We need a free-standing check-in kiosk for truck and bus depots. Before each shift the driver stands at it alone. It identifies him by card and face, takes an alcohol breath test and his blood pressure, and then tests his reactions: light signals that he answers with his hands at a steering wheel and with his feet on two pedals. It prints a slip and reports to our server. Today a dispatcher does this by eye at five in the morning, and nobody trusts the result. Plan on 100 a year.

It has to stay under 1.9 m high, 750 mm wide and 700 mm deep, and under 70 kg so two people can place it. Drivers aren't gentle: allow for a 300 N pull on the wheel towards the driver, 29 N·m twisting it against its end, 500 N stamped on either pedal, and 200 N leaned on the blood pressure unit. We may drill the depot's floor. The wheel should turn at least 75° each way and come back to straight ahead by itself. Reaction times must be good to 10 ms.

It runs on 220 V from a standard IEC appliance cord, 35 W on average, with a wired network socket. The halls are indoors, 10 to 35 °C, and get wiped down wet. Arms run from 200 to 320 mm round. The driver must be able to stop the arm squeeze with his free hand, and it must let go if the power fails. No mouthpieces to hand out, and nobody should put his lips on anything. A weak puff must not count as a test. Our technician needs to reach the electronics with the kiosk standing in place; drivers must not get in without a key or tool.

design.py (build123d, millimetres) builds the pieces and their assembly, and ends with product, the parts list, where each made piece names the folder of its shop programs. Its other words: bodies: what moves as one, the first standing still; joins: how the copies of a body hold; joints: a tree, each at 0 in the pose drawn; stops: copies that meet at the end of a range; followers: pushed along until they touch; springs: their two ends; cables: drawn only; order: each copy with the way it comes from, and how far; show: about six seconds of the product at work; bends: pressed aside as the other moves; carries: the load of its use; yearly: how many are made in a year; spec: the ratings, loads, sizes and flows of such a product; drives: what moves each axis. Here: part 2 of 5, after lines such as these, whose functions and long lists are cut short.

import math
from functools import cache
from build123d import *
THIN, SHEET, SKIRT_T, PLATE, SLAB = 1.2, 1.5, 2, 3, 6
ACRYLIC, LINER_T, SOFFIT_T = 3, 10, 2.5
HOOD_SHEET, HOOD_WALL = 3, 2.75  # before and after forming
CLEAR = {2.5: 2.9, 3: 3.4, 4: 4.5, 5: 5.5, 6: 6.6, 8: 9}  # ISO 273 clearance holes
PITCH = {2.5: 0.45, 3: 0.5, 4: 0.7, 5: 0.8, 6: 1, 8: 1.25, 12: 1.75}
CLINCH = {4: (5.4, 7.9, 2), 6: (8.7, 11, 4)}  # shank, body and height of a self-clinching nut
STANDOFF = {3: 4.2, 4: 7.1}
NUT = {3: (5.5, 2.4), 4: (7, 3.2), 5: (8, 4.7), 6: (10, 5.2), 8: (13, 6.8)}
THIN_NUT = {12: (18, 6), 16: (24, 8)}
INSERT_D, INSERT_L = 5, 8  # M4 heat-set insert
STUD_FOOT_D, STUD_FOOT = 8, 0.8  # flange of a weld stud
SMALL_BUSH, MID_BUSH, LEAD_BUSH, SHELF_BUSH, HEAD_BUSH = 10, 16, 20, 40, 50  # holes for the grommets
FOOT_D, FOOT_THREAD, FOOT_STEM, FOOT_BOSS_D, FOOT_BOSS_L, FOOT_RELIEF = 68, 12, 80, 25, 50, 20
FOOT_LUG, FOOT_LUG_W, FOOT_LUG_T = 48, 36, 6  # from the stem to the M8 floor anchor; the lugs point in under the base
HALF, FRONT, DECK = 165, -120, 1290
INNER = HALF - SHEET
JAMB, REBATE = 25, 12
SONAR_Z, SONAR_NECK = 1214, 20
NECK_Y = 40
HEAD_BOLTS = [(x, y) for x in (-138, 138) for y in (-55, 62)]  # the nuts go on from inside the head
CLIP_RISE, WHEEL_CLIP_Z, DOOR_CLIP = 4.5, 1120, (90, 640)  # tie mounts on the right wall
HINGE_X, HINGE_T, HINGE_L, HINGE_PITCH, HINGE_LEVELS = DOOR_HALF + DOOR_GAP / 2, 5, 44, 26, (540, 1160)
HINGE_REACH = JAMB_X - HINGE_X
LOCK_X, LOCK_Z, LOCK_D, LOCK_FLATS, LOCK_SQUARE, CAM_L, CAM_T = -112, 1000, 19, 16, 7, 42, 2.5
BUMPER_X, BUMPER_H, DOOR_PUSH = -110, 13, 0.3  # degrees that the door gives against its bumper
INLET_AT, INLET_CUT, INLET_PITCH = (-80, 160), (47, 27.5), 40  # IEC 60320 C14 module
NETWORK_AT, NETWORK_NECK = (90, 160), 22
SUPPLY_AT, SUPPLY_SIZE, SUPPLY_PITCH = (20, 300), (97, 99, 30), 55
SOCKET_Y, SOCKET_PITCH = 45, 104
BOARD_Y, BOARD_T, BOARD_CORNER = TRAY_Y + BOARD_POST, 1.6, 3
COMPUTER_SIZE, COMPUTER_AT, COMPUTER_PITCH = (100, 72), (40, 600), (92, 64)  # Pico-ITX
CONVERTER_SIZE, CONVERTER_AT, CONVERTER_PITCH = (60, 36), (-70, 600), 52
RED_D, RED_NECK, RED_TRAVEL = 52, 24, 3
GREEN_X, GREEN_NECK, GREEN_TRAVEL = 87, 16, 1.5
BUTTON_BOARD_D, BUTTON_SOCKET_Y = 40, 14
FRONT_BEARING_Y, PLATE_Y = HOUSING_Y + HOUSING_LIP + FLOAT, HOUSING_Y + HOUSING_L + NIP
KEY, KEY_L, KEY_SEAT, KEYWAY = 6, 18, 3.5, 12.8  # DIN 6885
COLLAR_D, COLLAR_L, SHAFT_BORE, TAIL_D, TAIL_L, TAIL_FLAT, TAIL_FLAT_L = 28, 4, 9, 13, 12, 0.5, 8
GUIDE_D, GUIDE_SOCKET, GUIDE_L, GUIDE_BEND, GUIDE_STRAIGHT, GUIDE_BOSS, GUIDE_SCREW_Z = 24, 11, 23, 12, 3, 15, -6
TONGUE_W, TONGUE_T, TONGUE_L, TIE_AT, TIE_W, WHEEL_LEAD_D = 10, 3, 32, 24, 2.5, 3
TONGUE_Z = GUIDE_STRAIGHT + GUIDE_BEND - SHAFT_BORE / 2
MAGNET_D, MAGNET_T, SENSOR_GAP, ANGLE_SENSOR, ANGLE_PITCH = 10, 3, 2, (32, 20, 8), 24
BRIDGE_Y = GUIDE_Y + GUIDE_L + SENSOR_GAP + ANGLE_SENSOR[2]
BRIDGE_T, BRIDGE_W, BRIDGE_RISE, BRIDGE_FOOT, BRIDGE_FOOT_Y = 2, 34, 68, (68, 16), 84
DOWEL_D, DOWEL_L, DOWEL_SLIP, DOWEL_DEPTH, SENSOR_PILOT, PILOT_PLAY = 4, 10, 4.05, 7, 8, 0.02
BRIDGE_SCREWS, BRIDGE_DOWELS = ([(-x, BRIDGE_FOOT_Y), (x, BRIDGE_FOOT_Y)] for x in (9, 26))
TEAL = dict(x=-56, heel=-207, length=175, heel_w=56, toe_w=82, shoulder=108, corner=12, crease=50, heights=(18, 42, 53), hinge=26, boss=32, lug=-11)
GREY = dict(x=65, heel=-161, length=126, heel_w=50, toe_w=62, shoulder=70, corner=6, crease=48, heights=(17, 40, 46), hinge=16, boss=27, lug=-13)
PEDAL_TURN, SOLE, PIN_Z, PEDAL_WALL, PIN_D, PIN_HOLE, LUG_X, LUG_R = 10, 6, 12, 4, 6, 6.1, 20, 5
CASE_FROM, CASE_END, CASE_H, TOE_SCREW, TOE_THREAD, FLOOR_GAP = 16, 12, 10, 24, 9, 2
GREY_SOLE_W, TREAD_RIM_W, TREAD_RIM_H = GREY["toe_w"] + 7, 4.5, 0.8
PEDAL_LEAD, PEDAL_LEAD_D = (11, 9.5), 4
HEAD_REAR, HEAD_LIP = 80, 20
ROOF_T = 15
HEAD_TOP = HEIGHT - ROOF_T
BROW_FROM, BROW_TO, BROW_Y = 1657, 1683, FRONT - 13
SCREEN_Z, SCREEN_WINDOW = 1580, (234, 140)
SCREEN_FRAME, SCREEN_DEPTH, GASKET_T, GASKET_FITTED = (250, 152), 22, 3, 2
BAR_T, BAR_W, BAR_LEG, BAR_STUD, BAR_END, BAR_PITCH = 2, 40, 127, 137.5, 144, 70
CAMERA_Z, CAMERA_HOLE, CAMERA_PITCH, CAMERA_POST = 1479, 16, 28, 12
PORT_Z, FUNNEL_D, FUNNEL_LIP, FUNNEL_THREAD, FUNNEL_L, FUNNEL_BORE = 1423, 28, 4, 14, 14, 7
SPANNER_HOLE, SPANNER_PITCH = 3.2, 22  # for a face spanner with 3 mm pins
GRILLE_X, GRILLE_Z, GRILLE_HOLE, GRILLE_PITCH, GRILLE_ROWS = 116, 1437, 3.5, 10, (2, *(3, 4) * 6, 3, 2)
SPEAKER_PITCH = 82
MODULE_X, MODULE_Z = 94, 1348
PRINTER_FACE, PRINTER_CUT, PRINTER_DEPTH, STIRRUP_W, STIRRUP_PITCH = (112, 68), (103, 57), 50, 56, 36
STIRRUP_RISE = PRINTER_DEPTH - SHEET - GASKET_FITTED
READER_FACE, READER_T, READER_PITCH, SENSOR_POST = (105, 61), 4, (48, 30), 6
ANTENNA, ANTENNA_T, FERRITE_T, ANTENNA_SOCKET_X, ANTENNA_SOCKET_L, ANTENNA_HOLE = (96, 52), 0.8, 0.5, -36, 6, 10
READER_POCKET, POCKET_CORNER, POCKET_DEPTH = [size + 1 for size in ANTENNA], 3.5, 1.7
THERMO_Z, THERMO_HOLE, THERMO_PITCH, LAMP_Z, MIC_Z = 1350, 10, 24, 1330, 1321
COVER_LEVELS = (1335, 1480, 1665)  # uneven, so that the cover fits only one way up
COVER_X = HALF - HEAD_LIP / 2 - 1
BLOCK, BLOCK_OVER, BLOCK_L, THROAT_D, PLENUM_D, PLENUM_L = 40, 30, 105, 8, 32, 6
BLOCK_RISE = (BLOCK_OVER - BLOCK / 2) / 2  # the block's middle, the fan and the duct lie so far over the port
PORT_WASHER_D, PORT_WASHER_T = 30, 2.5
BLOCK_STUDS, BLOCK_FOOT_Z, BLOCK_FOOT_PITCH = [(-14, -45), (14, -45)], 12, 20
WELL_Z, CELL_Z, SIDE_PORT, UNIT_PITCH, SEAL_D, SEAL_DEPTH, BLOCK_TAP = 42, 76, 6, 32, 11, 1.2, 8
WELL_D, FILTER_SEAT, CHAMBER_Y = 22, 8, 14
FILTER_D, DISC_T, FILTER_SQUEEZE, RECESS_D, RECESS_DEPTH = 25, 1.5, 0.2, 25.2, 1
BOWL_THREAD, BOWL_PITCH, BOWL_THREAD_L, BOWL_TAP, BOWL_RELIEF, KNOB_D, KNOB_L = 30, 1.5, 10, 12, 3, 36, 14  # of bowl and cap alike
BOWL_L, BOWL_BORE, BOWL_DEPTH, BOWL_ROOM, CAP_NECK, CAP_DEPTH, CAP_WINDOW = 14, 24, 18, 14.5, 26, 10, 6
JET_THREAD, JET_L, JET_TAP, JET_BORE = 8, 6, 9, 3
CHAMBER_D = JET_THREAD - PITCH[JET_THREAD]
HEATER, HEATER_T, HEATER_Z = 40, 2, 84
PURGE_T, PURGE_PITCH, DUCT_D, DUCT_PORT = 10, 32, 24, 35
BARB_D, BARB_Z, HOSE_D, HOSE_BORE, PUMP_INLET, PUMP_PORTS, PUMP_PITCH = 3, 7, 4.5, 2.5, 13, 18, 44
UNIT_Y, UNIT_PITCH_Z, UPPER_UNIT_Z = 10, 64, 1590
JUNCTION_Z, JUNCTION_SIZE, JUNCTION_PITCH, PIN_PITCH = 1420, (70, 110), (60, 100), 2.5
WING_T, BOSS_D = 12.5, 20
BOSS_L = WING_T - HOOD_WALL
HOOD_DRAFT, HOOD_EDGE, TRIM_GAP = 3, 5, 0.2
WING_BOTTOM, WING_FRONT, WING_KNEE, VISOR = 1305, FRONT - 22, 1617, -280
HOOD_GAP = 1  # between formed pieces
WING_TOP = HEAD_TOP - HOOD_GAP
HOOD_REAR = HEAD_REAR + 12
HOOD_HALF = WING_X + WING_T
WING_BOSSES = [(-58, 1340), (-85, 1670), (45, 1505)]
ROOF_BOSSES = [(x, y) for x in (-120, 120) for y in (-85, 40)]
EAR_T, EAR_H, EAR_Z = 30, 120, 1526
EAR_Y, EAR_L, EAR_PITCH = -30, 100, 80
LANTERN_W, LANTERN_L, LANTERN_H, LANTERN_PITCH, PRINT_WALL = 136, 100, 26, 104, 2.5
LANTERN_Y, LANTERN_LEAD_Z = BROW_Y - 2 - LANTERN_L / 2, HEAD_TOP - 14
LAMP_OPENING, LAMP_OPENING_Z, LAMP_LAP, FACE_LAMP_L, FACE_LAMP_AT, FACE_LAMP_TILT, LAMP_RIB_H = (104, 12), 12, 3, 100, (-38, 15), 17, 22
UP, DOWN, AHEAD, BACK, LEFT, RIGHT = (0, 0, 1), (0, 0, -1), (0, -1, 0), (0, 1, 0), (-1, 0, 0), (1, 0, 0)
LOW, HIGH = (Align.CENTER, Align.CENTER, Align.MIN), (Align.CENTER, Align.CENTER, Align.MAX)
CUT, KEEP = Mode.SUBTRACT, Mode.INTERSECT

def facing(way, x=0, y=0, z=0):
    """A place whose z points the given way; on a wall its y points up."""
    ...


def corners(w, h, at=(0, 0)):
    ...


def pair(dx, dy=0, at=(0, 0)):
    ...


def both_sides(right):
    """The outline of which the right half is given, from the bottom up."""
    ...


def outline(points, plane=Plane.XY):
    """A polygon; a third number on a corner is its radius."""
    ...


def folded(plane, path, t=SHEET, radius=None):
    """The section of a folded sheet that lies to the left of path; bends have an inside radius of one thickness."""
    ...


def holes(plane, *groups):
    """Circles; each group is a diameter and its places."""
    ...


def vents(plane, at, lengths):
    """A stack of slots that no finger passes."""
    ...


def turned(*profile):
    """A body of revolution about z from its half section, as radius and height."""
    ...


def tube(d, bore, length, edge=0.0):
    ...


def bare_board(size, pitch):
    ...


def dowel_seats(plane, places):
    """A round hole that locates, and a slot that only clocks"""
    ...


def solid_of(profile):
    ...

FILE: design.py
def make_cable_guide():
    """Turns with the shaft, on whose end z = 0 lies: bends the cable out to a tongue for its tie, and carries the angle sensor's magnet"""
    with BuildPart() as part:
        with Locations((0, 0, -GUIDE_SOCKET)):
            Cylinder(GUIDE_D / 2, GUIDE_SOCKET + GUIDE_L, align=LOW)
        extrude(holes(Plane.YZ, (INSERT_D + 4.5, [(0, GUIDE_SCREW_Z)])), GUIDE_BOSS)
        with BuildSketch(Plane.XY.offset(TONGUE_Z)):
            RectangleRounded(TONGUE_W, TONGUE_L, 3, align=(Align.CENTER, Align.MAX))
            with Locations(*pair(TONGUE_W, at=(0, -TIE_AT))):
                Rectangle(3, TIE_W + 0.5, mode=CUT)
        extrude(amount=-TONGUE_T)
        socket = TAIL_D / 2 + 0.15
        add(turned((0, -GUIDE_SOCKET), (socket + 0.6, -GUIDE_SOCKET), (socket, 0.6 - GUIDE_SOCKET), (socket, 0), (0, 0)), mode=CUT)
        with BuildLine():
            Line((0, 0, 0), (0, 0, GUIDE_STRAIGHT))
            bend = TangentArc((0, 0, GUIDE_STRAIGHT), (0, -GUIDE_BEND, GUIDE_STRAIGHT + GUIDE_BEND), tangent=UP)
            Line(bend @ 1, bend @ 1 + Vector(AHEAD))
        with BuildSketch():
            Circle(SHAFT_BORE / 2 - 0.05)
        sweep(mode=CUT)
        extrude(holes(Plane.YZ, (INSERT_D, [(0, GUIDE_SCREW_Z)])), GUIDE_BOSS, mode=CUT)
        extrude(holes(Plane.XY.offset(GUIDE_L), (MAGNET_D + 0.3, [(0, 0)])), -MAGNET_T, mode=CUT)
    return part.part


BRIDGE_REACH = BRIDGE_Y - PLATE_Y - SLAB


def bridge_blank():
    path = [(-ANGLE_SENSOR[1] / 2, BRIDGE_REACH), (BRIDGE_RISE, BRIDGE_REACH), (BRIDGE_RISE, 0), (BRIDGE_FOOT_Y, 0)]
    with BuildPart() as part:
        extrude(folded(Plane.YZ, path, BRIDGE_T), BRIDGE_W / 2, both=True)
        with BuildSketch():
            with Locations((0, BRIDGE_FOOT_Y)):
                RectangleRounded(*BRIDGE_FOOT, 4)
        extrude(amount=BRIDGE_T)
        extrude(holes(Plane.XY, (CLEAR[4], BRIDGE_SCREWS)), BRIDGE_T, mode=CUT)
        extrude(holes(Plane.XY.offset(BRIDGE_REACH), (CLEAR[3], pair(ANGLE_PITCH))), BRIDGE_T, mode=CUT)
    return part.part


def make_sensor_bridge():
    """Holds the angle sensor over the magnet, which it never touches. The holes for dowel and spigot are reamed in one jig after folding"""
    with BuildPart() as part:
        add(bridge_blank())
        extrude(dowel_seats(Plane.XY, BRIDGE_DOWELS), BRIDGE_T, mode=CUT)
        extrude(holes(Plane.XY.offset(BRIDGE_REACH), (SENSOR_PILOT, [(0, 0)])), BRIDGE_T, mode=CUT)
    return part.part


# ---------------------------------------------------------------- pedals, bought complete; the origin lies under the heel

def pedal_plan(pedal, inset=0.0, z=0.0):
    heel, toe, corner = pedal["heel_w"] / 2 - inset, pedal["toe_w"] / 2 - inset, max(pedal["corner"] - inset, 1)
    side = [(heel, inset, corner), (toe, pedal["shoulder"], 150), (toe, pedal["length"] - inset, corner)]
    return outline([*side, *((-x, y, r) for x, y, r in reversed(side))], Plane.XY.offset(z))


def treadle_body(pedal, inset):
    heel, crease, toe = (h - inset for h in pedal["heights"])
    with BuildPart() as part:
        extrude(pedal_plan(pedal, inset), toe + 1)
        extrude(outline([(0, 0), (pedal["length"], 0), (pedal["length"], toe), (pedal["crease"], crease, 30), (0, heel)], Plane.YZ), pedal["toe_w"], both=True,
                mode=KEEP)
        if not inset:
            fillet([e for e in part.edges() if e.bounding_box().min.Z > heel - 1 and e.bounding_box().max.X - e.bounding_box().min.X < pedal["heel_w"] / 2],
                   2.5)
    return part.part


def tread_plane(pedal):
    _, crease, toe = pedal["heights"]
    return Plane((0, pedal["crease"], crease), RIGHT, (0, crease - toe, pedal["length"] - pedal["crease"]))


def treadle(pedal):
    """A shell that rests on its heel, and lands on the whole length of its skirt when it is trodden down."""
    hinge, length = pedal["hinge"], pedal["length"]
    turn = math.radians(PEDAL_TURN)
    skirt_at = lambda y: (y, PIN_Z - (PIN_Z - SOLE) / math.cos(turn) + (y - hinge) * math.tan(turn))
    with BuildPart() as part:
        add(treadle_body(pedal, 0))
        add(treadle_body(pedal, PEDAL_WALL), mode=CUT)
        under = [(-1, -1), (length + 1, -1), skirt_at(length + 1), skirt_at(hinge + 9), (hinge - 9, SOLE), (-1, SOLE)]
        extrude(outline(under, Plane.YZ), pedal["toe_w"], both=True, mode=CUT)
        for side in (-1, 1):
            extrude(holes(Plane.YZ.offset(side * (LUG_X + 0.4)), (2 * LUG_R, [(hinge, PIN_Z)])), side * (pedal["boss"] - LUG_X - 0.4))
        extrude(holes(Plane.YZ, (PIN_HOLE, [(hinge, PIN_Z)])), pedal["toe_w"], both=True, mode=CUT)
        extrude(holes(Plane.XZ.offset(-length), (12, [(PEDAL_LEAD[0], skirt_at(length)[1] + 1)])), PEDAL_WALL + 2, mode=CUT)  # notch for the lead
    return part.part


def teal_treadle():
    """A rim stands round its tread of diamonds."""
    heel, crease, toe = (h - TREAD_RIM_H for h in TEAL["heights"])
    with BuildPart() as field:
        extrude(outline([(0, heel), (TEAL["crease"], crease, 30), (TEAL["length"], toe), (TEAL["length"], toe + 5), (0, toe + 5)], Plane.YZ), TEAL["toe_w"],
                both=True)
        extrude(pedal_plan(TEAL, TREAD_RIM_W), toe + 5, mode=KEEP)
    with BuildPart() as part:
        add(treadle(TEAL))
        add(field.part, mode=CUT)
        with BuildSketch(tread_plane(TEAL).offset(-TREAD_RIM_H - 0.5)):
            with Locations(*[((k - (6 - row % 2) / 2) * 9, 14 + row * 7) for row in range(15) for k in range(7 - row % 2)]):
                Polygon((3.2, 0), (0, 5), (-3.2, 0), (0, -5), align=None)
        extrude(amount=1.3)
    return part.part


def grey_treadle():
    with BuildPart() as part:
        add(treadle(GREY))
        with BuildSketch(tread_plane(GREY).offset(-1)):
            with Locations((0, 4), (0, 22)):
                SlotOverall(GREY["toe_w"] - 8, 3.5)
        extrude(amount=2.2)
    return part.part


def pedal_base(pedal, sole):
    hinge, length = pedal["hinge"], pedal["length"]
    with BuildPart() as case:
        extrude(pedal_plan(pedal, PEDAL_WALL + 2, SOLE), CASE_H)
        with Locations((0, hinge + CASE_FROM, SOLE)):
            Box(pedal["toe_w"], length - CASE_END - hinge - CASE_FROM, CASE_H, align=(Align.CENTER, Align.MIN, Align.MIN), mode=KEEP)
    with BuildPart() as part:
        extrude(sole, SOLE)
        add(case.part)
        lug = [(hinge - LUG_R, SOLE), (hinge + LUG_R, SOLE), (hinge + LUG_R, PIN_Z + LUG_R, LUG_R - 1), (hinge - LUG_R, PIN_Z + LUG_R, LUG_R - 1)]
        for side in (-1, 1):
            extrude(outline(lug, Plane.YZ.offset(side * LUG_X)), -side * 8)
        extrude(holes(Plane.YZ, (PIN_D, [(hinge, PIN_Z)])), LUG_X, both=True, mode=CUT)
        extrude(holes(Plane.XY, (CLEAR[4], [(0, pedal["lug"])])), SOLE, mode=CUT)
        extrude(holes(Plane.XY, (4, [(0, length - TOE_SCREW)])), TOE_THREAD, mode=CUT)
    return part.part


def teal_base():
    with BuildSketch() as sole:
        add(pedal_plan(TEAL))
        add(outline([(-19, 1), (0, TEAL["lug"] - 15, 6), (19, 1)]))
    return pedal_base(TEAL, sole.sketch)


def grey_base():
    with BuildSketch() as sole:
        with Locations((0, -10)):
            RectangleRounded(GREY_SOLE_W, GREY["length"], 2, align=(Align.CENTER, Align.MIN))
        with Locations((0, GREY["lug"] + 3)):
            SlotOverall(22, 16, rotation=90)
    return pedal_base(GREY, sole.sketch)


def pedal_pin(pedal):
    """Headed at both ends; z = 0 is the middle."""
    r, grip = PIN_D / 2, pedal["boss"] + 0.2
    end = [(r, grip), (r + 1.5, grip), (r + 1.5, grip + 1), (r, grip + 2)]
    return solid_of([*((radius, -z) for radius, z in reversed(end)), *end])


# ---------------------------------------------------------------- head; its sheets have their origin on the top deck

HEAD_SECTION = [(HEAD_REAR, HEAD_TOP), (BROW_Y, HEAD_TOP), (BROW_Y, BROW_TO), (FRONT, BROW_FROM), (FRONT, DECK), (HEAD_REAR, DECK)]
HEAD_SIDE_PLANE = Plane(facing(RIGHT, 0, 0, -DECK))
GRILLE = [(side * GRILLE_X + (k - (count - 1) / 2) * GRILLE_PITCH, GRILLE_Z + (row - len(GRILLE_ROWS) // 2) * GRILLE_PITCH / 2)
          for side in (-1, 1) for row, count in enumerate(GRILLE_ROWS) for k in range(count)]


def make_head_shell():
    """Floor, face, brow and top are one folded strip."""
    face = Plane(facing(AHEAD, 0, FRONT + SHEET, -DECK))
    with BuildPart() as part:
        extrude(folded(HEAD_SIDE_PLANE, [(HEAD_REAR, HEAD_TOP - HEAD_LIP), *HEAD_SECTION, (HEAD_REAR, DECK + HEAD_LIP)]), INNER, both=True)
        with BuildSketch(face):
            for at, size in (((0, SCREEN_Z), SCREEN_WINDOW), ((-MODULE_X, MODULE_Z), PRINTER_CUT)):
                with Locations(at):
                    RectangleRounded(*size, 1.5)
        extrude(amount=SHEET, mode=CUT)
        extrude(holes(face, (GRILLE_HOLE, GRILLE), (CAMERA_HOLE, [(0, CAMERA_Z)]), (FUNNEL_THREAD + 0.4, [(0, PORT_Z)]), (THERMO_HOLE, [(0, THERMO_Z)]),
                      (3.1, [(0, LAMP_Z)]), (5, [(0, MIC_Z)]), (ANTENNA_HOLE, [(MODULE_X + ANTENNA_SOCKET_X, MODULE_Z)])), SHEET, mode=CUT)
        extrude(holes(Plane(facing(AHEAD, 0, BROW_Y + SHEET, -DECK)), (SMALL_BUSH, [(0, LANTERN_LEAD_Z)])), SHEET, mode=CUT)
        extrude(holes(Plane.XY, (HEAD_BUSH, [(0, NECK_Y)]), (CLEAR[5], HEAD_BOLTS)), SHEET, mode=CUT)
        extrude(holes(Plane.XY.offset(HEAD_TOP - DECK), (CLEAR[4], ROOF_BOSSES)), -SHEET, mode=CUT)
    return part.part


UPPER_POSTS, JUNCTION_POSTS = pair(0, UNIT_PITCH_Z, (UNIT_Y, UPPER_UNIT_Z)), corners(*JUNCTION_PITCH, (UNIT_Y, JUNCTION_Z))


def head_side(posts):
    """The right wall of the head, with a flange for the rear cover"""
    edge = HEAD_REAR - 2 * SHEET
    section = [(edge, HEAD_TOP), (*HEAD_SECTION[1], 2 * SHEET), *HEAD_SECTION[2:4], (*HEAD_SECTION[4], 2 * SHEET), (edge, DECK)]
    with BuildPart() as part:
        extrude(outline(section, HEAD_SIDE_PLANE), -SHEET)
        extrude(folded(Plane.XY.offset(HEAD_LIP + 0.5), [(0, 0), (0, HEAD_REAR), (-HEAD_LIP, HEAD_REAR)]), HEAD_TOP - DECK - 2 * HEAD_LIP - 1)
        extrude(holes(HEAD_SIDE_PLANE, (CLEAR[4], WING_BOSSES), (STANDOFF[3], posts)), -SHEET, mode=CUT)
        extrude(holes(Plane(facing(AHEAD, -HALF, HEAD_REAR, -DECK)), (CLINCH[4][0], [(COVER_X, z) for z in COVER_LEVELS])), SHEET, mode=CUT)
    return part.part


def make_right_head_side():
    return head_side(UPPER_POSTS + JUNCTION_POSTS)


def make_left_head_side():
    with BuildPart() as part:
        mirror(head_side(UPPER_POSTS), Plane.YZ)
    return part.part


COVER_Z = (DECK + HEAD_TOP) / 2
COVER_SCREWS = [(s * COVER_X, z) for s in (-1, 1) for z in COVER_LEVELS]


def make_head_cover():
    """Closes the head at the rear; the breath leaves by its middle slots"""
    skin = Plane(origin=(0, -COVER_Z, 0))
    with BuildPart() as part:
        with BuildSketch():
            RectangleRounded(2 * HALF - 6, HEAD_TOP - DECK - 8, 4)
        extrude(amount=THIN)
        extrude(holes(skin, (CLEAR[4], COVER_SCREWS)), THIN, mode=CUT)
        extrude(vents(skin, (0, PORT_Z + BLOCK_RISE), (12, 18, 12)), THIN, mode=CUT)
        for x in (-60, 60):
            extrude(vents(skin, (x, COVER_LEVELS[2] - 20), [90] * 5), THIN, mode=CUT)
    return part.part


def make_head_junction():
    """Shares out the head's 12 V lead and 14-way loom to fifteen sockets, one for each load, sensor and switch"""
    return bare_board(JUNCTION_SIZE, JUNCTION_PITCH)


def make_screen_gasket():
    with BuildPart() as part:
        with BuildSketch():
            RectangleRounded(*SCREEN_FRAME, 3)
            RectangleRounded(SCREEN_WINDOW[0] + 1, SCREEN_WINDOW[1] + 1, 2, mode=CUT)
        extrude(amount=GASKET_T)
    return part.part


def make_screen_bar():
    """Draws the screen onto its gasket"""
    rise = SCREEN_DEPTH - SHEET - STUD_FOOT
    with BuildPart() as part:
        extrude(folded(Plane.XZ, [(-BAR_END, 0), (-BAR_LEG, 0), (-BAR_LEG, rise), (BAR_LEG, rise), (BAR_LEG, 0), (BAR_END, 0)], BAR_T), BAR_W / 2, both=True)
        extrude(holes(Plane.XY, (CLEAR[5], pair(2 * BAR_STUD))), BAR_T, mode=CUT)
    return part.part


def make_printer_gasket():
    """Under the printer's bezel; it takes up the tolerance of the stirrup's legs"""
    with BuildPart() as part:
        with BuildSketch():
            RectangleRounded(PRINTER_FACE[0] - 1, PRINTER_FACE[1] - 1, 3.5)
            RectangleRounded(*PRINTER_CUT, 1.5, mode=CUT)
        extrude(amount=GASKET_T)
    return part.part


def make_printer_stirrup():
    """Stands on the back of the face, is screwed tight to the printer and so draws its bezel onto the gasket"""
    h, rise = PRINTER_CUT[1] / 2 + 1, STIRRUP_RISE
    with BuildPart() as part:
        extrude(folded(Plane.YZ, [(-h, 0), (-h, rise), (h, rise), (h, 0)]), STIRRUP_W / 2, both=True)
        extrude(holes(Plane.XY.offset(rise), (CLEAR[3], pair(STIRRUP_PITCH))), SHEET, mode=CUT)
    return part.part


def reader_plate():
    with BuildPart() as part:
        with BuildSketch():
            RectangleRounded(*READER_FACE, 3)
        extrude(amount=READER_T)
    return part.part


def make_reader_window():
    """Taped to the face by its rim, over the antenna; a card on it lies under 3 from the coil."""
    with BuildPart() as part:
        add(reader_plate())
        with BuildSketch():
            RectangleRounded(*READER_POCKET, POCKET_CORNER)
        extrude(amount=POCKET_DEPTH, mode=CUT)
    return part.part


FUNNEL_OUTSIDE = [(FUNNEL_D / 2 - FUNNEL_LIP, -FUNNEL_LIP), (FUNNEL_D / 2, 0), (FUNNEL_THREAD / 2 - 0.8, 0),
                  (FUNNEL_THREAD / 2 - 0.8, 2),
                  (FUNNEL_THREAD / 2, 2), (FUNNEL_THREAD / 2, FUNNEL_L - 0.8), (FUNNEL_THREAD / 2 - 0.8, FUNNEL_L)]
FUNNEL_INSIDE = [(8, -FUNNEL_LIP), (FUNNEL_BORE / 2, 0.5), (FUNNEL_BORE / 2, FUNNEL_L)]


def make_breath_funnel():
    """Screws into the breath block through the face with 2 N m, and out again for washing; its sloping rim gives a hold to the spanner but not to fingers."""
    with BuildPart() as part:
        add(turned(*FUNNEL_OUTSIDE, *FUNNEL_INSIDE[::-1]))
        extrude(holes(Plane.XY, (SPANNER_HOLE, pair(SPANNER_PITCH))), -FUNNEL_LIP, mode=CUT)
    return part.part


def make_port_washer():
    """Keeps the warm block off the steel face"""
    return tube(PORT_WASHER_D, FUNNEL_THREAD + 0.4, PORT_WASHER_T)


# Faces of the breath block: filter cap and alcohol cell on top, bowl and heater below, UVC diode and blow sensor on one side, the pump on the other
CAP_SEAT, CELL_SEAT = (Plane((0, BLOCK_OVER, z), RIGHT, BACK) for z in (WELL_Z, CELL_Z))
BOWL_SEAT, HEATER_SEAT = (Plane((0, -BLOCK / 2, z), RIGHT, AHEAD) for z in (WELL_Z, HEATER_Z))
UVC_SEAT, BLOW_SEAT = (Plane((-BLOCK / 2, y, z), UP, LEFT) for y, z in ((0, WELL_Z), (CHAMBER_Y, CELL_Z)))
PUMP_SEAT, FAN_SEAT = Plane((BLOCK / 2, 0, WELL_Z), UP, RIGHT), Plane((0, BLOCK_RISE, BLOCK_L), RIGHT, UP)
JET_SEAT = Plane((0, CHAMBER_Y, BLOCK_L - PLENUM_L), RIGHT, UP)
BLOCK_FEET = pair(BLOCK_FOOT_PITCH, at=(0, BLOCK_FOOT_Z - WELL_Z))
FUNNEL_TAP, SEAT_DEPTH = FUNNEL_L - SHEET - PORT_WASHER_T + 2, BLOCK_OVER - FILTER_SEAT


def make_breath_block():
    """The breath strikes the well's far wall, where the UVC diode shines, and drops its spit into the bowl. It rises through the filter into the chamber of
    alcohol cell and blow sensor, and leaves by the jet and the fan. An open blow of 60 to 135 Pa drives 19 to 38 ml/s, of which the jet holds back 10 to 37 Pa
    for the sensor; behind a clogged filter that reads nothing, and the test is refused"""
    with BuildPart() as part:
        with Locations((0, BLOCK_RISE, 0)):
            Box(BLOCK, BLOCK / 2 + BLOCK_OVER, BLOCK_L, align=LOW)
        for d, depth in ((THROAT_D, WELL_Z), (FUNNEL_THREAD - 1, FUNNEL_TAP + 2), (FUNNEL_THREAD, FUNNEL_TAP)):
            Cylinder(d / 2, depth, align=LOW, mode=CUT)
        for seat, d, depth in ((CAP_SEAT, WELL_D, BLOCK / 2 + BLOCK_OVER), (CAP_SEAT, RECESS_D, SEAT_DEPTH),
                               (CAP_SEAT, BOWL_THREAD - BOWL_PITCH, SEAT_DEPTH - RECESS_DEPTH), (CAP_SEAT, BOWL_THREAD, BOWL_TAP),
                               (BOWL_SEAT, BOWL_THREAD - BOWL_PITCH, BOWL_ROOM), (BOWL_SEAT, BOWL_THREAD, BOWL_TAP),
                               (FAN_SEAT, PLENUM_D, PLENUM_L), (JET_SEAT, CHAMBER_D, BLOCK_L - PLENUM_L - WELL_Z), (JET_SEAT, JET_THREAD, JET_TAP),
                               (CELL_SEAT, SIDE_PORT, BLOCK_OVER - CHAMBER_Y), (CELL_SEAT, SEAL_D, SEAL_DEPTH),
                               (UVC_SEAT, SIDE_PORT, BLOCK / 2), (UVC_SEAT, SEAL_D, SEAL_DEPTH),
                               (BLOW_SEAT, 5 - PITCH[5], BLOCK / 2), (BLOW_SEAT, 5, BLOCK_TAP)):
            extrude(holes(seat, (d, [(0, 0)])), -depth, mode=CUT)
        for seat, places in ((FAN_SEAT, corners(PURGE_PITCH, PURGE_PITCH)), (CELL_SEAT, pair(UNIT_PITCH)), (UVC_SEAT, pair(UNIT_PITCH)), (BOWL_SEAT, BLOCK_FEET),
                             (PUMP_SEAT, pair(PUMP_PITCH))):
            extrude(holes(seat, (3, places)), -BLOCK_TAP, mode=CUT)
            extrude(holes(seat, (3 - PITCH[3], places)), -BLOCK_TAP - 1.5, mode=CUT)
    return part.part


BOWL_ROOT, CAP_L, WINDOW_Z = BOWL_THREAD - 2.4, SEAT_DEPTH - DISC_T + FILTER_SQUEEZE, BLOCK_OVER - CHAMBER_Y
KNOB_OUTSIDE = [(KNOB_D / 2 - 1, -KNOB_L), (KNOB_D / 2, 1 - KNOB_L), (KNOB_D / 2, 0), (BOWL_ROOT / 2, 0), (BOWL_ROOT / 2, BOWL_RELIEF),
                (BOWL_THREAD / 2, BOWL_RELIEF), (BOWL_THREAD / 2, BOWL_THREAD_L - 1), (BOWL_THREAD / 2 - 1, BOWL_THREAD_L)]
BOWL, CAP = (BOWL_ROOT, BOWL_L, BOWL_BORE, BOWL_DEPTH), (CAP_NECK, CAP_L, WELL_D, CAP_DEPTH)


def screw_plug(neck, length, bore, depth):
    """A knurled knob that seats on the block at z = 0, a thread, and a hollow neck."""
    return turned((0, -KNOB_L), *KNOB_OUTSIDE, (neck / 2, BOWL_THREAD_L), (neck / 2, length - 0.4), (neck / 2 - 0.4, length), (bore / 2, length),
                  (bore / 2, length - depth), (0, length - depth))


def make_filter_bowl():
    """The drip cup, ahead of filter and sensors and under the air's way; it is wider than the well, holds 8 ml and unscrews from below"""
    return screw_plug(*BOWL)


def make_filter_cap():
    """Presses the filter disc's rim on its seat; the clean breath leaves by its windows"""
    with BuildPart() as part:
        add(screw_plug(*CAP))
        for plane in (Plane.XZ, Plane.YZ):
            extrude(holes(plane, (CAP_WINDOW, [(0, WINDOW_Z)])), CAP_NECK, both=True, mode=CUT)
    return part.part


BRACKET_Z = STUD_FOOT - PORT_WASHER_T


def make_block_bracket():
    """Holds the breath block while the funnel is out; its wide holes let the block centre on the port"""
    with BuildPart() as part:
        extrude(folded(Plane.YZ, [(BLOCK_STUDS[0][1] - 8, BRACKET_Z), (-BLOCK / 2, BRACKET_Z), (-BLOCK / 2, BLOCK_FOOT_Z + 8)]), BLOCK / 2 + 1, both=True)
        extrude(holes(Plane.XY.offset(BRACKET_Z), (CLEAR[5], BLOCK_STUDS)), SHEET, mode=CUT)
        extrude(holes(BOWL_SEAT, (4, BLOCK_FEET)), SHEET, mode=CUT)
    return part.part


DUCT_Y = FRONT + SHEET + PORT_WASHER_T + BLOCK_L + PURGE_T

def make_exhaust_duct():
    """Leads the purge air and the spent sample to the slots in the rear cover"""
    length, mouth = HEAD_REAR - 0.5 - DUCT_Y, BLOCK / 2 - 2
    with BuildPart() as part:
        with BuildSketch():
            RectangleRounded(BLOCK, BLOCK, 3)
        extrude(amount=3)
        add(turned((0, 3), (mouth + 0.5, 3), (DUCT_D / 2, 18), (DUCT_D / 2, length), (0, length)))
        extrude(holes(Plane.XZ, (BARB_D, [(0, DUCT_PORT)])), -DUCT_D / 2 - BARB_Z)
        extrude(holes(Plane.XZ, (1.2, [(0, DUCT_PORT)])), -DUCT_D, mode=CUT)
        add(turned((0, 0), (mouth, 0), (DUCT_D / 2 - 1.5, 17), (DUCT_D / 2 - 1.5, length), (0, length)), mode=CUT)
        extrude(holes(Plane.XY, (CLEAR[3], corners(PURGE_PITCH, PURGE_PITCH))), 3, mode=CUT)
    return part.part


# ---------------------------------------------------------------- hood

WING = [(WING_FRONT, WING_BOTTOM, 25), (HOOD_REAR, WING_BOTTOM, 25), (HOOD_REAR, WING_TOP, 8), (VISOR - 12, WING_TOP, 7), (WING_FRONT, WING_KNEE, 30)]
WING_PLANE = Plane(origin=(0, -EAR_Z, 0))
ROOF_Y, ROOF_L = (VISOR + HOOD_REAR) / 2, HOOD_REAR - VISOR
ROOF = [(x, y, 7) for x, y in both_sides([(HOOD_HALF, -ROOF_L / 2), (HOOD_HALF, ROOF_L / 2)])]
EAR_SCREWS = pair(0, EAR_PITCH, (EAR_Y, EAR_Z))


def dome(rim, depth, inset):
    """The outside of a vacuum-formed pan, or with an inset the tool that it is drawn over."""
    with BuildPart() as part:
        extrude(offset(rim, -inset, mode=Mode.PRIVATE) if inset else rim, depth - inset, taper=HOOD_DRAFT)
        fillet(part.faces().sort_by(Axis.Z)[-1].edges(), HOOD_EDGE - inset)
    return part.part


def make_right_wing():
    rim = outline(WING, WING_PLANE)
    with BuildPart() as part:
        add(dome(rim, WING_T, 0))
        add(dome(rim, WING_T, HOOD_WALL), mode=CUT)
        split(bisect_by=Plane.XY.offset(TRIM_GAP))
        extrude(holes(WING_PLANE, (CLEAR[4], EAR_SCREWS)), WING_T, mode=CUT)
    return part.part


def make_left_wing():
    with BuildPart() as part:
        mirror(make_right_wing(), Plane.YZ)
    return part.part


def make_hood_roof():
    with BuildPart() as part:
        add(dome(outline(ROOF), ROOF_T, 0))
        add(dome(outline(ROOF), ROOF_T, HOOD_WALL), mode=CUT)
    return part.part


LANTERN_SCREWS = pair(LANTERN_PITCH, at=(0, LANTERN_Y))


def make_hood_soffit():
    with BuildPart() as part:
        with BuildSketch():
            RectangleRounded(2 * (HOOD_HALF - HOOD_WALL - HOOD_GAP), ROOF_L - 2 * (HOOD_WALL + HOOD_GAP), 4)
        extrude(amount=SOFFIT_T)
        extrude(holes(Plane(origin=(0, -ROOF_Y, 0)), (CLEAR[4], ROOF_BOSSES + LANTERN_SCREWS)), SOFFIT_T, mode=CUT)
    return part.part


def make_hood_liner():
    with BuildPart() as part:
        extrude(outline(WING, WING_PLANE), LINER_T)
        with BuildSketch(WING_PLANE):
            with Locations((-40, COVER_Z + 10)):
                RectangleRounded(120, 270, 20)  # saves weight
        extrude(amount=LINER_T, mode=CUT)
        extrude(holes(WING_PLANE, (CLEAR[8], WING_BOSSES)), LINER_T, mode=CUT)
    return part.part


def make_hood_boss():
    """Cemented into the formed pans to take a threaded insert"""
    return tube(BOSS_D, INSERT_D, BOSS_L)


def make_side_block():
    with BuildPart() as part:
        with BuildSketch():
            RectangleRounded(EAR_L, EAR_H, 6)
        extrude(amount=EAR_T)
        fillet(part.faces().sort_by(Axis.Z)[-1].edges(), 4)
        with BuildSketch():
            RectangleRounded(EAR_L - 2 * PRINT_WALL, EAR_H - 2 * PRINT_WALL, 4)
            with Locations(*pair(0, EAR_PITCH)):
                Circle(6, mode=CUT)
        extrude(amount=EAR_T - PRINT_WALL, mode=CUT)
        extrude(holes(Plane.XY, (INSERT_D, pair(0, EAR_PITCH))), INSERT_L + 3, mode=CUT)
    return part.part


LAMP_SEAT = facing(AHEAD, 0, *FACE_LAMP_AT) * Rot(FACE_LAMP_TILT, 0, 0)


def make_lamp_housing():
    """The black box under the visor; a leaning rib aims the lamp through its front at the driver's face, for the camera."""
    lean = math.tan(math.radians(FACE_LAMP_TILT))
    foot, top = ((FACE_LAMP_AT[0] + (FACE_LAMP_AT[1] - z) * lean, z) for z in (PRINT_WALL, LAMP_RIB_H))
    with BuildPart() as part:
        with BuildSketch():
            RectangleRounded(LANTERN_W, LANTERN_L, 4)
        extrude(amount=LANTERN_H)
        fillet(part.faces().sort_by(Axis.Z)[0].edges(), 2)
        with BuildSketch(Plane.XY.offset(PRINT_WALL)):
            RectangleRounded(LANTERN_W - 2 * PRINT_WALL, LANTERN_L - 2 * PRINT_WALL, 2)
            with Locations(*pair(LANTERN_PITCH)):
                Circle(7.5, mode=CUT)
        extrude(amount=LANTERN_H, mode=CUT)
        with Locations(*[facing(DOWN, x, y) for x, y in pair(LANTERN_PITCH)]):
            CounterBoreHole(CLEAR[4] / 2, 5, LANTERN_H - 3)
        extrude(outline([foot, (foot[0] + PRINT_WALL, foot[1]), (top[0] + PRINT_WALL, top[1]), top], Plane.YZ), LAMP_OPENING[0] / 2, both=True)
        extrude(holes(Plane(LAMP_SEAT), (6, [(0, 0)])), -PRINT_WALL, mode=CUT)
        with BuildSketch(Plane.XZ.offset(LANTERN_L / 2)):
            with Locations((0, LAMP_OPENING_Z)):
                RectangleRounded(*LAMP_OPENING, 2)
        extrude(amount=-PRINT_WALL, mode=CUT)
        extrude(holes(Plane.XZ.offset(-LANTERN_L / 2), (8, [(0, LANTERN_H + LANTERN_LEAD_Z - HEAD_TOP)])), PRINT_WALL, mode=CUT)
    return part.part


def make_lamp_window():
    """Smoked, so that the box looks black while the lamp is off; it passes half of the light, about 200 lx at the face"""
    with BuildPart() as part:
        with BuildSketch():
            RectangleRounded(*(size + 2 * LAMP_LAP for size in LAMP_OPENING), 2)
        extrude(amount=ACRYLIC)
    return part.part


# ---------------------------------------------------------------- standard parts

def shank(d, length):
    return [(0, -length), (0.39 * d, -length), (d / 2, 0.12 * d - length), (d / 2, 0)]


def with_socket(body, top, flats, depth):
    with BuildPart() as part:
        add(body)
        with BuildSketch(Plane.XY.offset(top)):
            RegularPolygon(flats / 2, 6, major_radius=False)
        extrude(amount=-depth, mode=CUT)
    return part.part


@cache
def button_screw(d, length):
    head, height, flats = {3: (5.7, 1.65, 2), 4: (7.6, 2.2, 2.5), 5: (9.5, 2.75, 3), 6: (10.5, 3.3, 4)}[d]
    return with_socket(turned(*shank(d, length), (head / 2, 0), (head / 2, 0.3 * height), (0.36 * head, 0.75 * height), (0.62 * flats, height), (0, height)),
                       height, flats, 0.6 * height)


@cache
def cap_screw(d, length):
    head, flats = {2.5: (4.5, 2), 3: (5.5, 2.5), 4: (7, 3), 6: (10, 5)}[d]
    return with_socket(turned(*shank(d, length), (head / 2, 0), (head / 2, 0.9 * d), (0.45 * head, d), (0, d)), d, flats, 0.55 * d)


SUNK_D, SUNK_H = 8.96, 2.48  # head of ISO 10642 M4
RING_NUT_T = 4


@cache
def sunk_screw(length):
    return with_socket(turned(*shank(4, length)[:3], (2, -SUNK_H), (SUNK_D / 2, 0), (0, 0)), 0, 2.5, 1.5)


@cache
def set_screw(d, length):
    return with_socket(turned(*shank(d, length), (0, 0)), 0, d / 2, d / 2)


@cache
def nut(d, thin=False):
    flats, height = (THIN_NUT if thin else NUT)[d]
    corner = flats / math.sqrt(3)
    with BuildPart() as part:
        with BuildSketch():
            RegularPolygon(corner, 6)
        extrude(amount=height)
        add(turned((d / 2, 0), (flats / 2 - 0.05, 0), (corner + 0.1, 0.06 * flats), (corner + 0.1, height - 0.06 * flats), (flats / 2 - 0.05, height),
                   (d / 2, height)), mode=KEEP)
    return part.part


@cache
def stud(d, length):
    return turned((0, 0), (d / 2, 0), (d / 2, length - 0.1 * d), (0.4 * d, length), (0, length))


@cache
def flanged_stud(d, length):
    """Shot onto the back of a sheet whose front stays smooth."""
    return turned((0, 0), (STUD_FOOT_D / 2, 0), (STUD_FOOT_D / 2, STUD_FOOT), (d / 2, STUD_FOOT), (d / 2, length - 0.1 * d), (0.4 * d, length), (0, length))


def dowel():
    r = DOWEL_D / 2
    return solid_of([(r - 0.4, 0), (r, 0.4), (r, DOWEL_L - 0.4), (r - 0.4, DOWEL_L)])


@cache
def ring_nut(d, flats):
    with BuildPart() as part:
        with BuildSketch():
            RegularPolygon(flats / 2, 8, major_radius=False)
            Circle(d / 2, mode=CUT)
        extrude(amount=RING_NUT_T)
    return part.part


@cache
def clinch_nut(d):
    neck, body, height = CLINCH[d]
    return turned((d / 2, -0.9), (neck / 2, -0.9), (neck / 2, 0), (body / 2, 0), (body / 2, height), (d / 2, height))


@cache
def standoff(d, length):
    return tube(STANDOFF[d], d, length)


@cache
def weld_boss(d, length):
    return turned((0, 0), (STUD_FOOT_D / 2, 0), (STUD_FOOT_D / 2, STUD_FOOT), (d / 2 + 1, STUD_FOOT), (d / 2 + 1, length), (d / 2, length), (d / 2, 0.8),
                  (0, 0.8))


@cache
def insert():
    return turned((2, -INSERT_L), (INSERT_D / 2, -INSERT_L), (INSERT_D / 2, 0), (2, 0))


@cache
def grommet(hole, t, lip=2.0):
    r, bore, barb = hole / 2, hole / 2 - min(3, hole / 6), min(lip, 2) if t < PLATE else 1.1
    return turned((bore, -1.5), (r + barb, -1.5, 1), (r + barb, 0), (r, 0), (r, t), (r + lip, t), (r + lip, t + 1.5, 1), (bore, t + 1.5))


def grip_bush(hole, lead_d, places):
    """A split rubber bush that closes on its leads as it is pushed into the wall."""
    with BuildPart() as part:
        add(grommet(hole, SHEET))
        with Locations((0, 0, -1.5)):
            Cylinder(hole / 2 - 0.5, SHEET + 3, align=LOW)
        extrude(holes(Plane.XY.offset(-1.5), (lead_d, places)), SHEET + 3, mode=CUT)
    return part.part


def tie_mount(lead_d):
    with BuildPart() as part:
        Box(19, 19, 2, align=LOW)
        extrude(holes(Plane.XZ, (lead_d + 4, [(0, CLIP_RISE)])), 2, both=True)
        extrude(holes(Plane.XZ, (lead_d, [(0, CLIP_RISE)])), 2, both=True, mode=CUT)
    return part.part


def door_bumper():
    return turned((0, 0), (5.5, 0), (3, BUMPER_H, 2), (0, BUMPER_H))


def cable_tie():
    """Round the waist of the guide's tongue and the cable on it; z runs along the cable."""
    half, top = TONGUE_W / 2 - 1.5, WHEEL_LEAD_D / 2
    with BuildPart() as part:
        with BuildSketch():
            for grow, mode in ((1, Mode.ADD), (0, CUT)):
                add(outline(both_sides([(half + grow, -TONGUE_T - grow), (half + grow, grow / 2), (top + grow / 2, 2 * top + grow)])), mode=mode)
            with Locations((0, -TONGUE_T - 1)):
                Rectangle(4.5, 3.5, align=(Align.CENTER, Align.MAX))
        extrude(amount=TIE_W / 2, both=True)
    return part.part


@cache
def o_ring():
    with BuildPart() as part:
        Torus(SEAL_D / 2 - 0.75, 0.75)
    return part.part


def parallel_key():
    with BuildPart() as part:
        with BuildSketch(Plane.YZ):
            SlotOverall(KEY_L, KEY, rotation=90)
        extrude(amount=KEY)
    return part.part


TOOTHED_T = 0.6


@cache
def toothed_washer(d):
    with BuildPart() as part:
        with BuildSketch():
            Circle(d)
            Circle(d / 2 + 0.15, mode=CUT)
            with PolarLocations(d, 10):
                Rectangle(0.4 * d, 0.2 * d, mode=CUT)
        extrude(amount=TOOTHED_T)
    return part.part


@cache
def earth_lug(d):
    with BuildPart() as part:
        with BuildSketch():
            Circle(d)
            Rectangle(5, d + 10, align=(Align.CENTER, Align.MAX))
            Circle(d / 2 + 0.15, mode=CUT)
        extrude(amount=1)
        with Locations((0, -d - 7, 0)):
            Box(5, 6, 4, align=LOW)
    return part.part


# ---------------------------------------------------------------- bought units

def levelling_foot():
    """The kiosk stands free until it is installed. Then a hex screw M8 x 20 in a drop-in anchor clamps each lug flat on the floor, by a spanner under the skirt:
    a pull of 300 N on the wheel lifts a rear foot with 240 N and its anchor with 0.9 kN"""
    r, stem = FOOT_D / 2, FOOT_THREAD / 2
    with BuildPart() as part:
        add(turned((0, 0), (r, 0, 5), (r, 20, 8), (stem + 6, 30), (stem, 30), (stem, FOOT_STEM), (0, FOOT_STEM)))
        with BuildSketch():
            SlotCenterPoint((0, FOOT_LUG / 2), (0, FOOT_LUG), FOOT_LUG_W)
        extrude(amount=FOOT_LUG_T)
        extrude(holes(Plane.XY, (CLEAR[8], [(0, FOOT_LUG)])), FOOT_LUG_T, mode=CUT)
    return part.part


def button_body(neck, bezel, rise, well, length):
    """z = 0 is the front of the spoke plate."""
    r = neck / 2
    return turned((0, 2), (well / 2, 2), (well / 2, -rise), (bezel / 2 - 1, -rise), (bezel / 2, 1 - rise), (bezel / 2, 0), (r, 0),
                  (r, length - 8), (r - 2, length - 8), (r - 2, length), (0, length))


RED_LENGTH, GREEN_LENGTH = 32, 24


def red_cap():
    return turned((0, -22), (RED_D / 4, -21, 20), (RED_D / 2, -17, 4), (RED_D / 2, -5 - RED_TRAVEL), (8.95, -5 - RED_TRAVEL), (8.95, 2 - RED_TRAVEL),
                  (0, 2 - RED_TRAVEL))


def green_cap():
    return turned((0, -4.5), (5.45, -4, 1), (5.45, 2 - GREEN_TRAVEL), (0, 2 - GREEN_TRAVEL))


GH_SOCKET = (4, 8, 4.2)  # JST GH, four ways, side entry


def button_board():
    """Sits on the red button's pins; the thumb buttons' leads are soldered to it."""
    with BuildPart() as part:
        Cylinder(BUTTON_BOARD_D / 2, BOARD_T, align=LOW)
        with Locations((0, BUTTON_SOCKET_Y, BOARD_T)):
            Box(*GH_SOCKET, align=LOW)
            with Locations((GH_SOCKET[0] / 2, 0, GH_SOCKET[2] / 2)):
                Box(6, 6.2, 3, mode=CUT)
    return part.part


def wheel_plug():
    with BuildPart() as part:
        with Locations((GH_SOCKET[0] / 2, BUTTON_SOCKET_Y, BOARD_T + GH_SOCKET[2] / 2)):
            Box(6, 6.2, 3)
    return part.part


def angle_sensor():
    """z = 0 is its back, on the bridge; the spigot there is true to its Hall chip."""
    r = (SENSOR_PILOT - PILOT_PLAY) / 2
    with BuildPart() as part:
        add(unit(ANGLE_SENSOR, [], 0))
        add(solid_of([(r - 0.5, -BRIDGE_T - 0.5), (r, -BRIDGE_T), (r, 0)]))
        extrude(holes(Plane.XY, (3, pair(ANGLE_PITCH))), ANGLE_SENSOR[2] - 2, mode=CUT)
    return part.part


def sonar():
    """z = 0 is the front of the panel."""
    r = SONAR_NECK / 2
    return turned((0, -2.5), (7.5, -2.5), (7.5, -1.5), (8.5, -1.5), (8.5, -3), (12, -3, 2), (12, 0), (r, 0), (r, 20), (0, 20))


def fan_frame(size, t, pitch, hole):
    """The frame with the motor on four struts and guard rings at its back."""
    with BuildPart() as part:
        with BuildSketch():
            RectangleRounded(size, size, (size - pitch) / 2)
            Circle(size / 2 - 1.5, mode=CUT)
            with Locations(*corners(pitch, pitch)):
                Circle(hole / 2, mode=CUT)
        extrude(amount=t)
        with BuildSketch(Plane.XY.offset(t - 1.5)):
            for r in range(size // 2 - 7, size // 5 + 2, -6):
                Circle(r)
                Circle(r - 1.2, mode=CUT)
            Circle(size / 5)
            Rectangle(size - 1, 2.5)
            Rectangle(2.5, size - 1)
        extrude(amount=1.5)
        with Locations((0, 0, t)):
            Cylinder(size / 8, t - 3, align=HIGH)
    return part.part


def fan_rotor(size, t):
    with BuildPart() as blade:
        with Locations(Pos(0.32 * size, 0, t / 2 - 0.5) * Rot(35, 0, 0)):
            Box(0.26 * size, min(0.25 * size, t - 2), 0.8)
    with BuildPart() as part:
        add(turned((0, 1), (0.21 * size, 1), (0.21 * size, t - 2.5), (size / 8 + 0.05, t - 2.5), (size / 8 + 0.05, 3), (0, 3)))
        with PolarLocations(0, 7):
            add(blade.part)
    return part.part


def hinge_leaf(side):
    """z runs along the pin; side 1 is the leaf on the jamb, with the outer knuckles and the pin."""
    r = HINGE_T - 0.2
    with BuildPart() as part:
        with Locations((side * (HINGE_REACH + 8.3) / 2, -HINGE_T / 2, 0)):
            Box(HINGE_REACH + 7.7, HINGE_T, HINGE_L)
        Cylinder(r + 0.5, HINGE_L, mode=CUT)
        for z, length in ([(s * 3 * HINGE_L / 8, HINGE_L / 4) for s in (-1, 1)] if side > 0 else [(0, HINGE_L / 2)]):
            with Locations((0, 0, z)):
                Cylinder(r, length)
            with Locations((side * r, -r / 2, z)):
                Box(r, r, length)
        Cylinder(2 if side > 0 else 2.04, HINGE_L, mode=Mode.ADD if side > 0 else CUT)
        with Locations(*[facing(BACK, side * HINGE_REACH, 0, s * HINGE_PITCH / 2) for s in (-1, 1)]):
            CounterSinkHole(CLEAR[4] / 2, SUNK_D / 2, HINGE_T, 90)
    return part.part


def lock_body():
    """z = 0 is the outside of the door."""
    with BuildPart() as part:
        with BuildSketch():
            Circle(LOCK_D / 2)
            Rectangle(LOCK_FLATS, 2 * LOCK_D, mode=KEEP)
        extrude(amount=-REBATE)
        Cone(12, 10, 4, align=LOW)
        Hole(6)
    return part.part


CAM_Z = -REBATE - 0.1


def lock_barrel():
    with BuildPart() as part:
        with Locations((0, 0, 4)):
            Cylinder(5.95, 4 - CAM_Z, align=HIGH)
            Box(1.5, 8, 6, align=HIGH, mode=CUT)
        with Locations((0, 0, CAM_Z)):
            Box(LOCK_SQUARE, LOCK_SQUARE, CAM_T - 0.3, align=HIGH)
        extrude(holes(Plane.XY.offset(CAM_Z - CAM_T), (4, [(0, 0)])), 10, mode=CUT)
    return part.part


def lock_cam():
    with BuildPart() as part:
        with BuildSketch(Plane.XY.offset(CAM_Z)):
            with Locations((0, 9 - (CAM_L + 9) / 2)):
                SlotOverall(CAM_L + 9, 18, rotation=90)
            Rectangle(LOCK_SQUARE + 0.05, LOCK_SQUARE + 0.05, mode=CUT)
        extrude(amount=-CAM_T)
    return part.part


def unit(plate, screws, hole, *blocks):
    """A bought board or box: a plate with its screw holes, and blocks on it as x, y, width, length and height."""
    with BuildPart() as part:
        with BuildSketch():
            RectangleRounded(*plate[:2], 2)
        extrude(amount=plate[2])
        for x, y, *size in blocks:
            with Locations((x, y, plate[2])):
                Box(*size, align=LOW)
        if screws:
            extrude(holes(Plane.XY, (hole, screws)), plate[2], mode=CUT)
    return part.part


def computer():
    fins = [(x, 4, 1.5, 40, 16) for x in range(-21, 22, 6)]
    sockets = [(-28, -27, 16, 18, 13), (-8, -28, 14, 16, 15), (10, -28, 14, 16, 15), (28, -30, 9, 12, 9), (-42, 0, 12, 15, 7), (-30, 31, 12, 6, 8),
               (10, 31, 12, 6, 8), (30, 31, 8, 6, 8)]
    return unit((*COMPUTER_SIZE, BOARD_T), corners(*COMPUTER_PITCH), 3.2, (0, 4, 44, 40, 4), *fins, *sockets)


def converter():
    return unit((*CONVERTER_SIZE, BOARD_T), pair(CONVERTER_PITCH), 3.2, (0, -6, 30, 18, 12), (-12, 12, 10, 8, 10), (12, 12, 10, 8, 10))


def wall_unit(*blocks):
    return unit((44, UNIT_PITCH_Z + 10, BOARD_T), pair(0, UNIT_PITCH_Z), 3.2, *blocks)


def usb_hub():
    return wall_unit((0, 0, 9, 9, 1.5), *[(x, y, 14, 14, 7) for x, y in ((-15, -17), (-15, 0), (-15, 17), (15, 17), (15, 0), (15, -17))])


def amplifier():
    return wall_unit((0, 0, 16, 16, 10), *[(x, y, 8, 12, 10) for x, y in corners(34, 36)])


def power_supply():
    """z = 0 is its back; the terminals lie at the lower edge under their cover."""
    w, h, t = SUPPLY_SIZE
    with BuildPart() as part:
        Box(w, h, t, align=LOW)
        with Locations((0, -h / 2, t)):
            Box(w, 24, 12, align=HIGH, mode=CUT)
        with GridLocations(10, 10, 8, 6):
            with Locations((0, 8, t)):
                Cylinder(2.5, 1, align=HIGH, mode=CUT)
        extrude(holes(Plane.XY, (3, pair(0, SUPPLY_PITCH))), 6, mode=CUT)
    return part.part


INLET_DEPTH = 36


def mains_inlet():
    """z = 0 is the outside of the panel."""
    with BuildPart() as part:
        with BuildSketch():
            RectangleRounded(INLET_CUT[0] + 6, INLET_PITCH + 8, 4)
        extrude(amount=3)
        with BuildSketch():
            RectangleRounded(INLET_CUT[0] - 0.4, INLET_CUT[1] - 0.4, 1.5)
        extrude(amount=-INLET_DEPTH)
        extrude(outline([(-21, -8), (3, -8), (3, 4), (-2, 8.5), (-16, 8.5), (-21, 4)], Plane.XY.offset(3)), -16, mode=CUT)
        with Locations(*[(x - 9, y, -13) for x, y in ((-7, -2), (7, -2), (0, 2))]):
            Box(2, 4, 13, align=LOW)
        with Locations((14, 0, 3)):
            Box(11, 18, 3, align=LOW)
        extrude(holes(Plane.XY, (CLEAR[3], pair(0, INLET_PITCH))), 3, mode=CUT)
    return part.part


def network_socket():
    r = NETWORK_NECK / 2
    with BuildPart() as part:
        add(turned((0, -28), (r, -28), (r, 0), (r + 3, 0), (r + 2, 3), (0, 3)))
        with Locations((0, 0, 3)):
            Box(12, 9, 14, align=HIGH, mode=CUT)
    return part.part


OUTLET_H, ADAPTER_AT, ADAPTER_PINS = 33, -22, 19


def socket_strip():
    with BuildPart() as part:
        add(unit((SOCKET_PITCH + 12, 46, 3), pair(SOCKET_PITCH), CLEAR[4], (0, 0, SOCKET_PITCH - 16, 42, OUTLET_H - 3)))
        extrude(holes(Plane.XY.offset(OUTLET_H), (4, corners(-2 * ADAPTER_AT, ADAPTER_PINS))), -20, mode=CUT)
    return part.part


def monitor_adapter():
    with BuildPart() as part:
        Box(32, 44, 50, align=LOW)
        fillet(part.edges().filter_by(Axis.Z), 5)
        extrude(holes(Plane.XY, (4, pair(0, ADAPTER_PINS))), -19)
    return part.part


STRIP_L = 350


def lamp_strip(length):
    return unit((10, length, 1), [], 0, *[(0, y, 5, 5, 1.5) for y in range(20 - length // 2, length // 2 - 10, 25)])


def touchscreen():
    """z = 0 is the glass, flush with the face."""
    with BuildPart() as part:
        for (w, h), low, high in (((SCREEN_WINDOW[0] - 1, SCREEN_WINDOW[1] - 1), 0, SHEET + GASKET_FITTED), (SCREEN_FRAME, SHEET + GASKET_FITTED, 10),
                                  ((200, 120), 10, SCREEN_DEPTH)):
            with BuildSketch(Plane.XY.offset(low)):
                RectangleRounded(w, h, 1.5)
            extrude(amount=high - low)
        with Locations(*[(x, 0, SCREEN_DEPTH) for x in (-60, -30, 60)]):
            Box(18, 12, 6, align=LOW)
    return part.part


def camera():
    with BuildPart() as part:
        add(unit((CAMERA_PITCH + 5, CAMERA_PITCH + 5, BOARD_T), corners(CAMERA_PITCH, CAMERA_PITCH), CLEAR[2.5], (0, 6, 10, 5, 5)))
        add(turned((0, -CAMERA_POST - 0.5), (4, -CAMERA_POST - 0.2), (5.5, -CAMERA_POST - 1.2), (7.5, -CAMERA_POST - 1.2), (7.5, 0), (0, 0)))
    return part.part


def speaker():
    with BuildPart() as part:
        with BuildSketch():
            SlotOverall(SPEAKER_PITCH + 10, 10, rotation=90)
            RectangleRounded(42, SPEAKER_PITCH - 4, 16)
        extrude(amount=2)
        with BuildSketch(Plane.XY.offset(2)):
            RectangleRounded(40, SPEAKER_PITCH - 10, 16)
        with BuildSketch(Plane.XY.offset(13)):
            RectangleRounded(26, 28, 12)
        loft()
        with Locations((0, 0, 13)):
            Cylinder(12, 9, align=LOW)
        with BuildSketch():
            RectangleRounded(36, SPEAKER_PITCH - 8, 15)
        with BuildSketch(Plane.XY.offset(8)):
            RectangleRounded(16, 18, 7)
        loft(mode=CUT)
        extrude(holes(Plane.XY, (CLEAR[3], pair(0, SPEAKER_PITCH))), 2, mode=CUT)
    return part.part


def printer():
    """z = 0 is the front of the face; the stepped paper door has its lock, feed key and lamp beside it."""
    with BuildPart() as part:
        with BuildSketch():
            RectangleRounded(*PRINTER_FACE, 4)
        extrude(amount=-5)
        fillet(part.faces().sort_by(Axis.Z)[0].edges(), 1.5)
        with BuildSketch():
            RectangleRounded(PRINTER_CUT[0] - 0.6, PRINTER_CUT[1] - 0.6, 2)
        extrude(amount=PRINTER_DEPTH)
        for size, radius, depth, mode in (((66, 50), 8, 1.6, CUT), ((46, 34), 5, 1.2, Mode.ADD), ((28, 20), 2, 1.2, CUT)):
            with BuildSketch(Plane.XY.offset(-5 if mode == CUT else -3.4)):
                with Locations((5, 0)):
                    RectangleRounded(*size, radius)
            extrude(amount=depth if mode == CUT else -depth, mode=mode)
        with Locations((5, 29, -5)):
            Box(60, 1.2, 4, align=LOW, mode=CUT)
        extrude(holes(Plane.XY.offset(-5), (4, [(-43, -10), (-43, -20)])), -1)
        extrude(holes(Plane.XY.offset(-5), (12, [(-43, 12)])), -2)
        with Locations((-43, 12, -7)):
            Box(1.2, 6, 3, align=LOW, mode=CUT)  # keyhole
        extrude(holes(Plane.XY.offset(PRINTER_DEPTH), (3, pair(STIRRUP_PITCH))), -8, mode=CUT)
    return part.part


def card_reader():
    return unit((READER_PITCH[0] + 8, READER_PITCH[1] + 10, BOARD_T), corners(*READER_PITCH), 3.2, (0, 0, 18, 20, 3), (-20, 0, 10, 6, 6), (14, 0, 6, 4, 6))


def antenna_ferrite():
    """Carries the coil's flux back in front of the steel; z = 0 is the face."""
    with BuildPart() as part:
        with BuildSketch():
            RectangleRounded(*ANTENNA, POCKET_CORNER)
        extrude(amount=FERRITE_T)
        extrude(holes(Plane.XY, (ANTENNA_HOLE, [(ANTENNA_SOCKET_X, 0)])), FERRITE_T, mode=CUT)
    return part.part


def reader_antenna():
    with BuildPart() as part:
        with BuildSketch():
            RectangleRounded(*ANTENNA, POCKET_CORNER)
        extrude(amount=ANTENNA_T)
        with Locations((ANTENNA_SOCKET_X, 0)):
            Box(6, 4, ANTENNA_SOCKET_L, align=HIGH)
    return part.part


def thermometer():
    with BuildPart() as part:
        add(unit((THERMO_PITCH + 7, 14, BOARD_T), pair(THERMO_PITCH), CLEAR[2.5], (0, 0, 10, 5, 5)))
        Cylinder(4.4, SENSOR_POST + 0.5, align=HIGH)
    return part.part


def status_lamp():
    """Stuck to the back of the face by its carrier."""
    with BuildPart() as part:
        add(unit((16, 7, 1), [], 0))
        add(turned((0, 1), (1.5, 1), (1.5, 5, 1.4), (0, 5)))
        Box(3, 0.5, 4, align=HIGH)
    return part.part


def block_unit(depth):
    """The alcohol cell, or the UVC diode behind its quartz window: a can on a flange, with a port of that depth toward the block."""
    with BuildPart() as part:
        add(unit((UNIT_PITCH + 8, 20, 2), pair(UNIT_PITCH), CLEAR[3]))
        Cylinder(9, 13, align=LOW)
        Cylinder(SIDE_PORT / 2, depth, align=LOW, mode=CUT)
    return part.part


def alcohol_cell():
    """Its amplifier lies on its lid."""
    with BuildPart() as part:
        add(block_unit(9))
        with Locations((0, 0, 13)):
            Box(20, 20, 4, align=LOW)
        extrude(holes(Plane.XZ, (BARB_D, [(0, BARB_Z)])), 16)
        extrude(holes(Plane.XZ, (1.2, [(0, BARB_Z)])), 16, mode=CUT)
    return part.part


def block_heater():
    return unit((HEATER, HEATER, HEATER_T), [], 0, (0, 0, 14, 8, 3))


def blow_sensor():
    return turned((1, -6), (2.5, -6), (2.5, 0), (7, 0), (7, 18), (0, 18), (0, 4), (1, 4))


def outlet_jet():
    """z = 0 is the underside of its slotted head."""
    r = JET_THREAD / 2
    with BuildPart() as part:
        add(turned((JET_BORE / 2, -JET_L), (r - 0.7, -JET_L), (r, 0.7 - JET_L), (r, 0), (r + 1, 0), (r + 1, 3), (JET_BORE / 2, 3)))
        with Locations((0, 0, 3)):
            Box(2 * JET_THREAD, 1.2, 1.5, align=HIGH, mode=CUT)
    return part.part


def sampling_pump():
    """A diaphragm head with its two nipples on a foot, and the motor under it."""
    with BuildPart() as part:
        add(unit((PUMP_PITCH + 8, 12, 2), pair(PUMP_PITCH), CLEAR[3], (0, 0, 30, 12, 22)))
        extrude(holes(Plane.XZ, (18, [(0, PUMP_INLET)])), -34)
        extrude(holes(Plane.XZ, (BARB_D, pair(PUMP_PORTS, at=(0, PUMP_INLET)))), 13)
        extrude(holes(Plane.XZ, (1.2, pair(PUMP_PORTS, at=(0, PUMP_INLET)))), 13, mode=CUT)
    return part.part


def hose(*path):
    """In the breath block's coordinates."""
    with BuildPart() as part:
        with BuildLine():
            FilletPolyline(*path, radius=8)
        with BuildSketch(Plane(path[0], z_dir=Vector(path[1]) - Vector(path[0]))):
            Circle(HOSE_D / 2)
            Circle(HOSE_BORE / 2, mode=CUT)
        sweep()
    return part.part
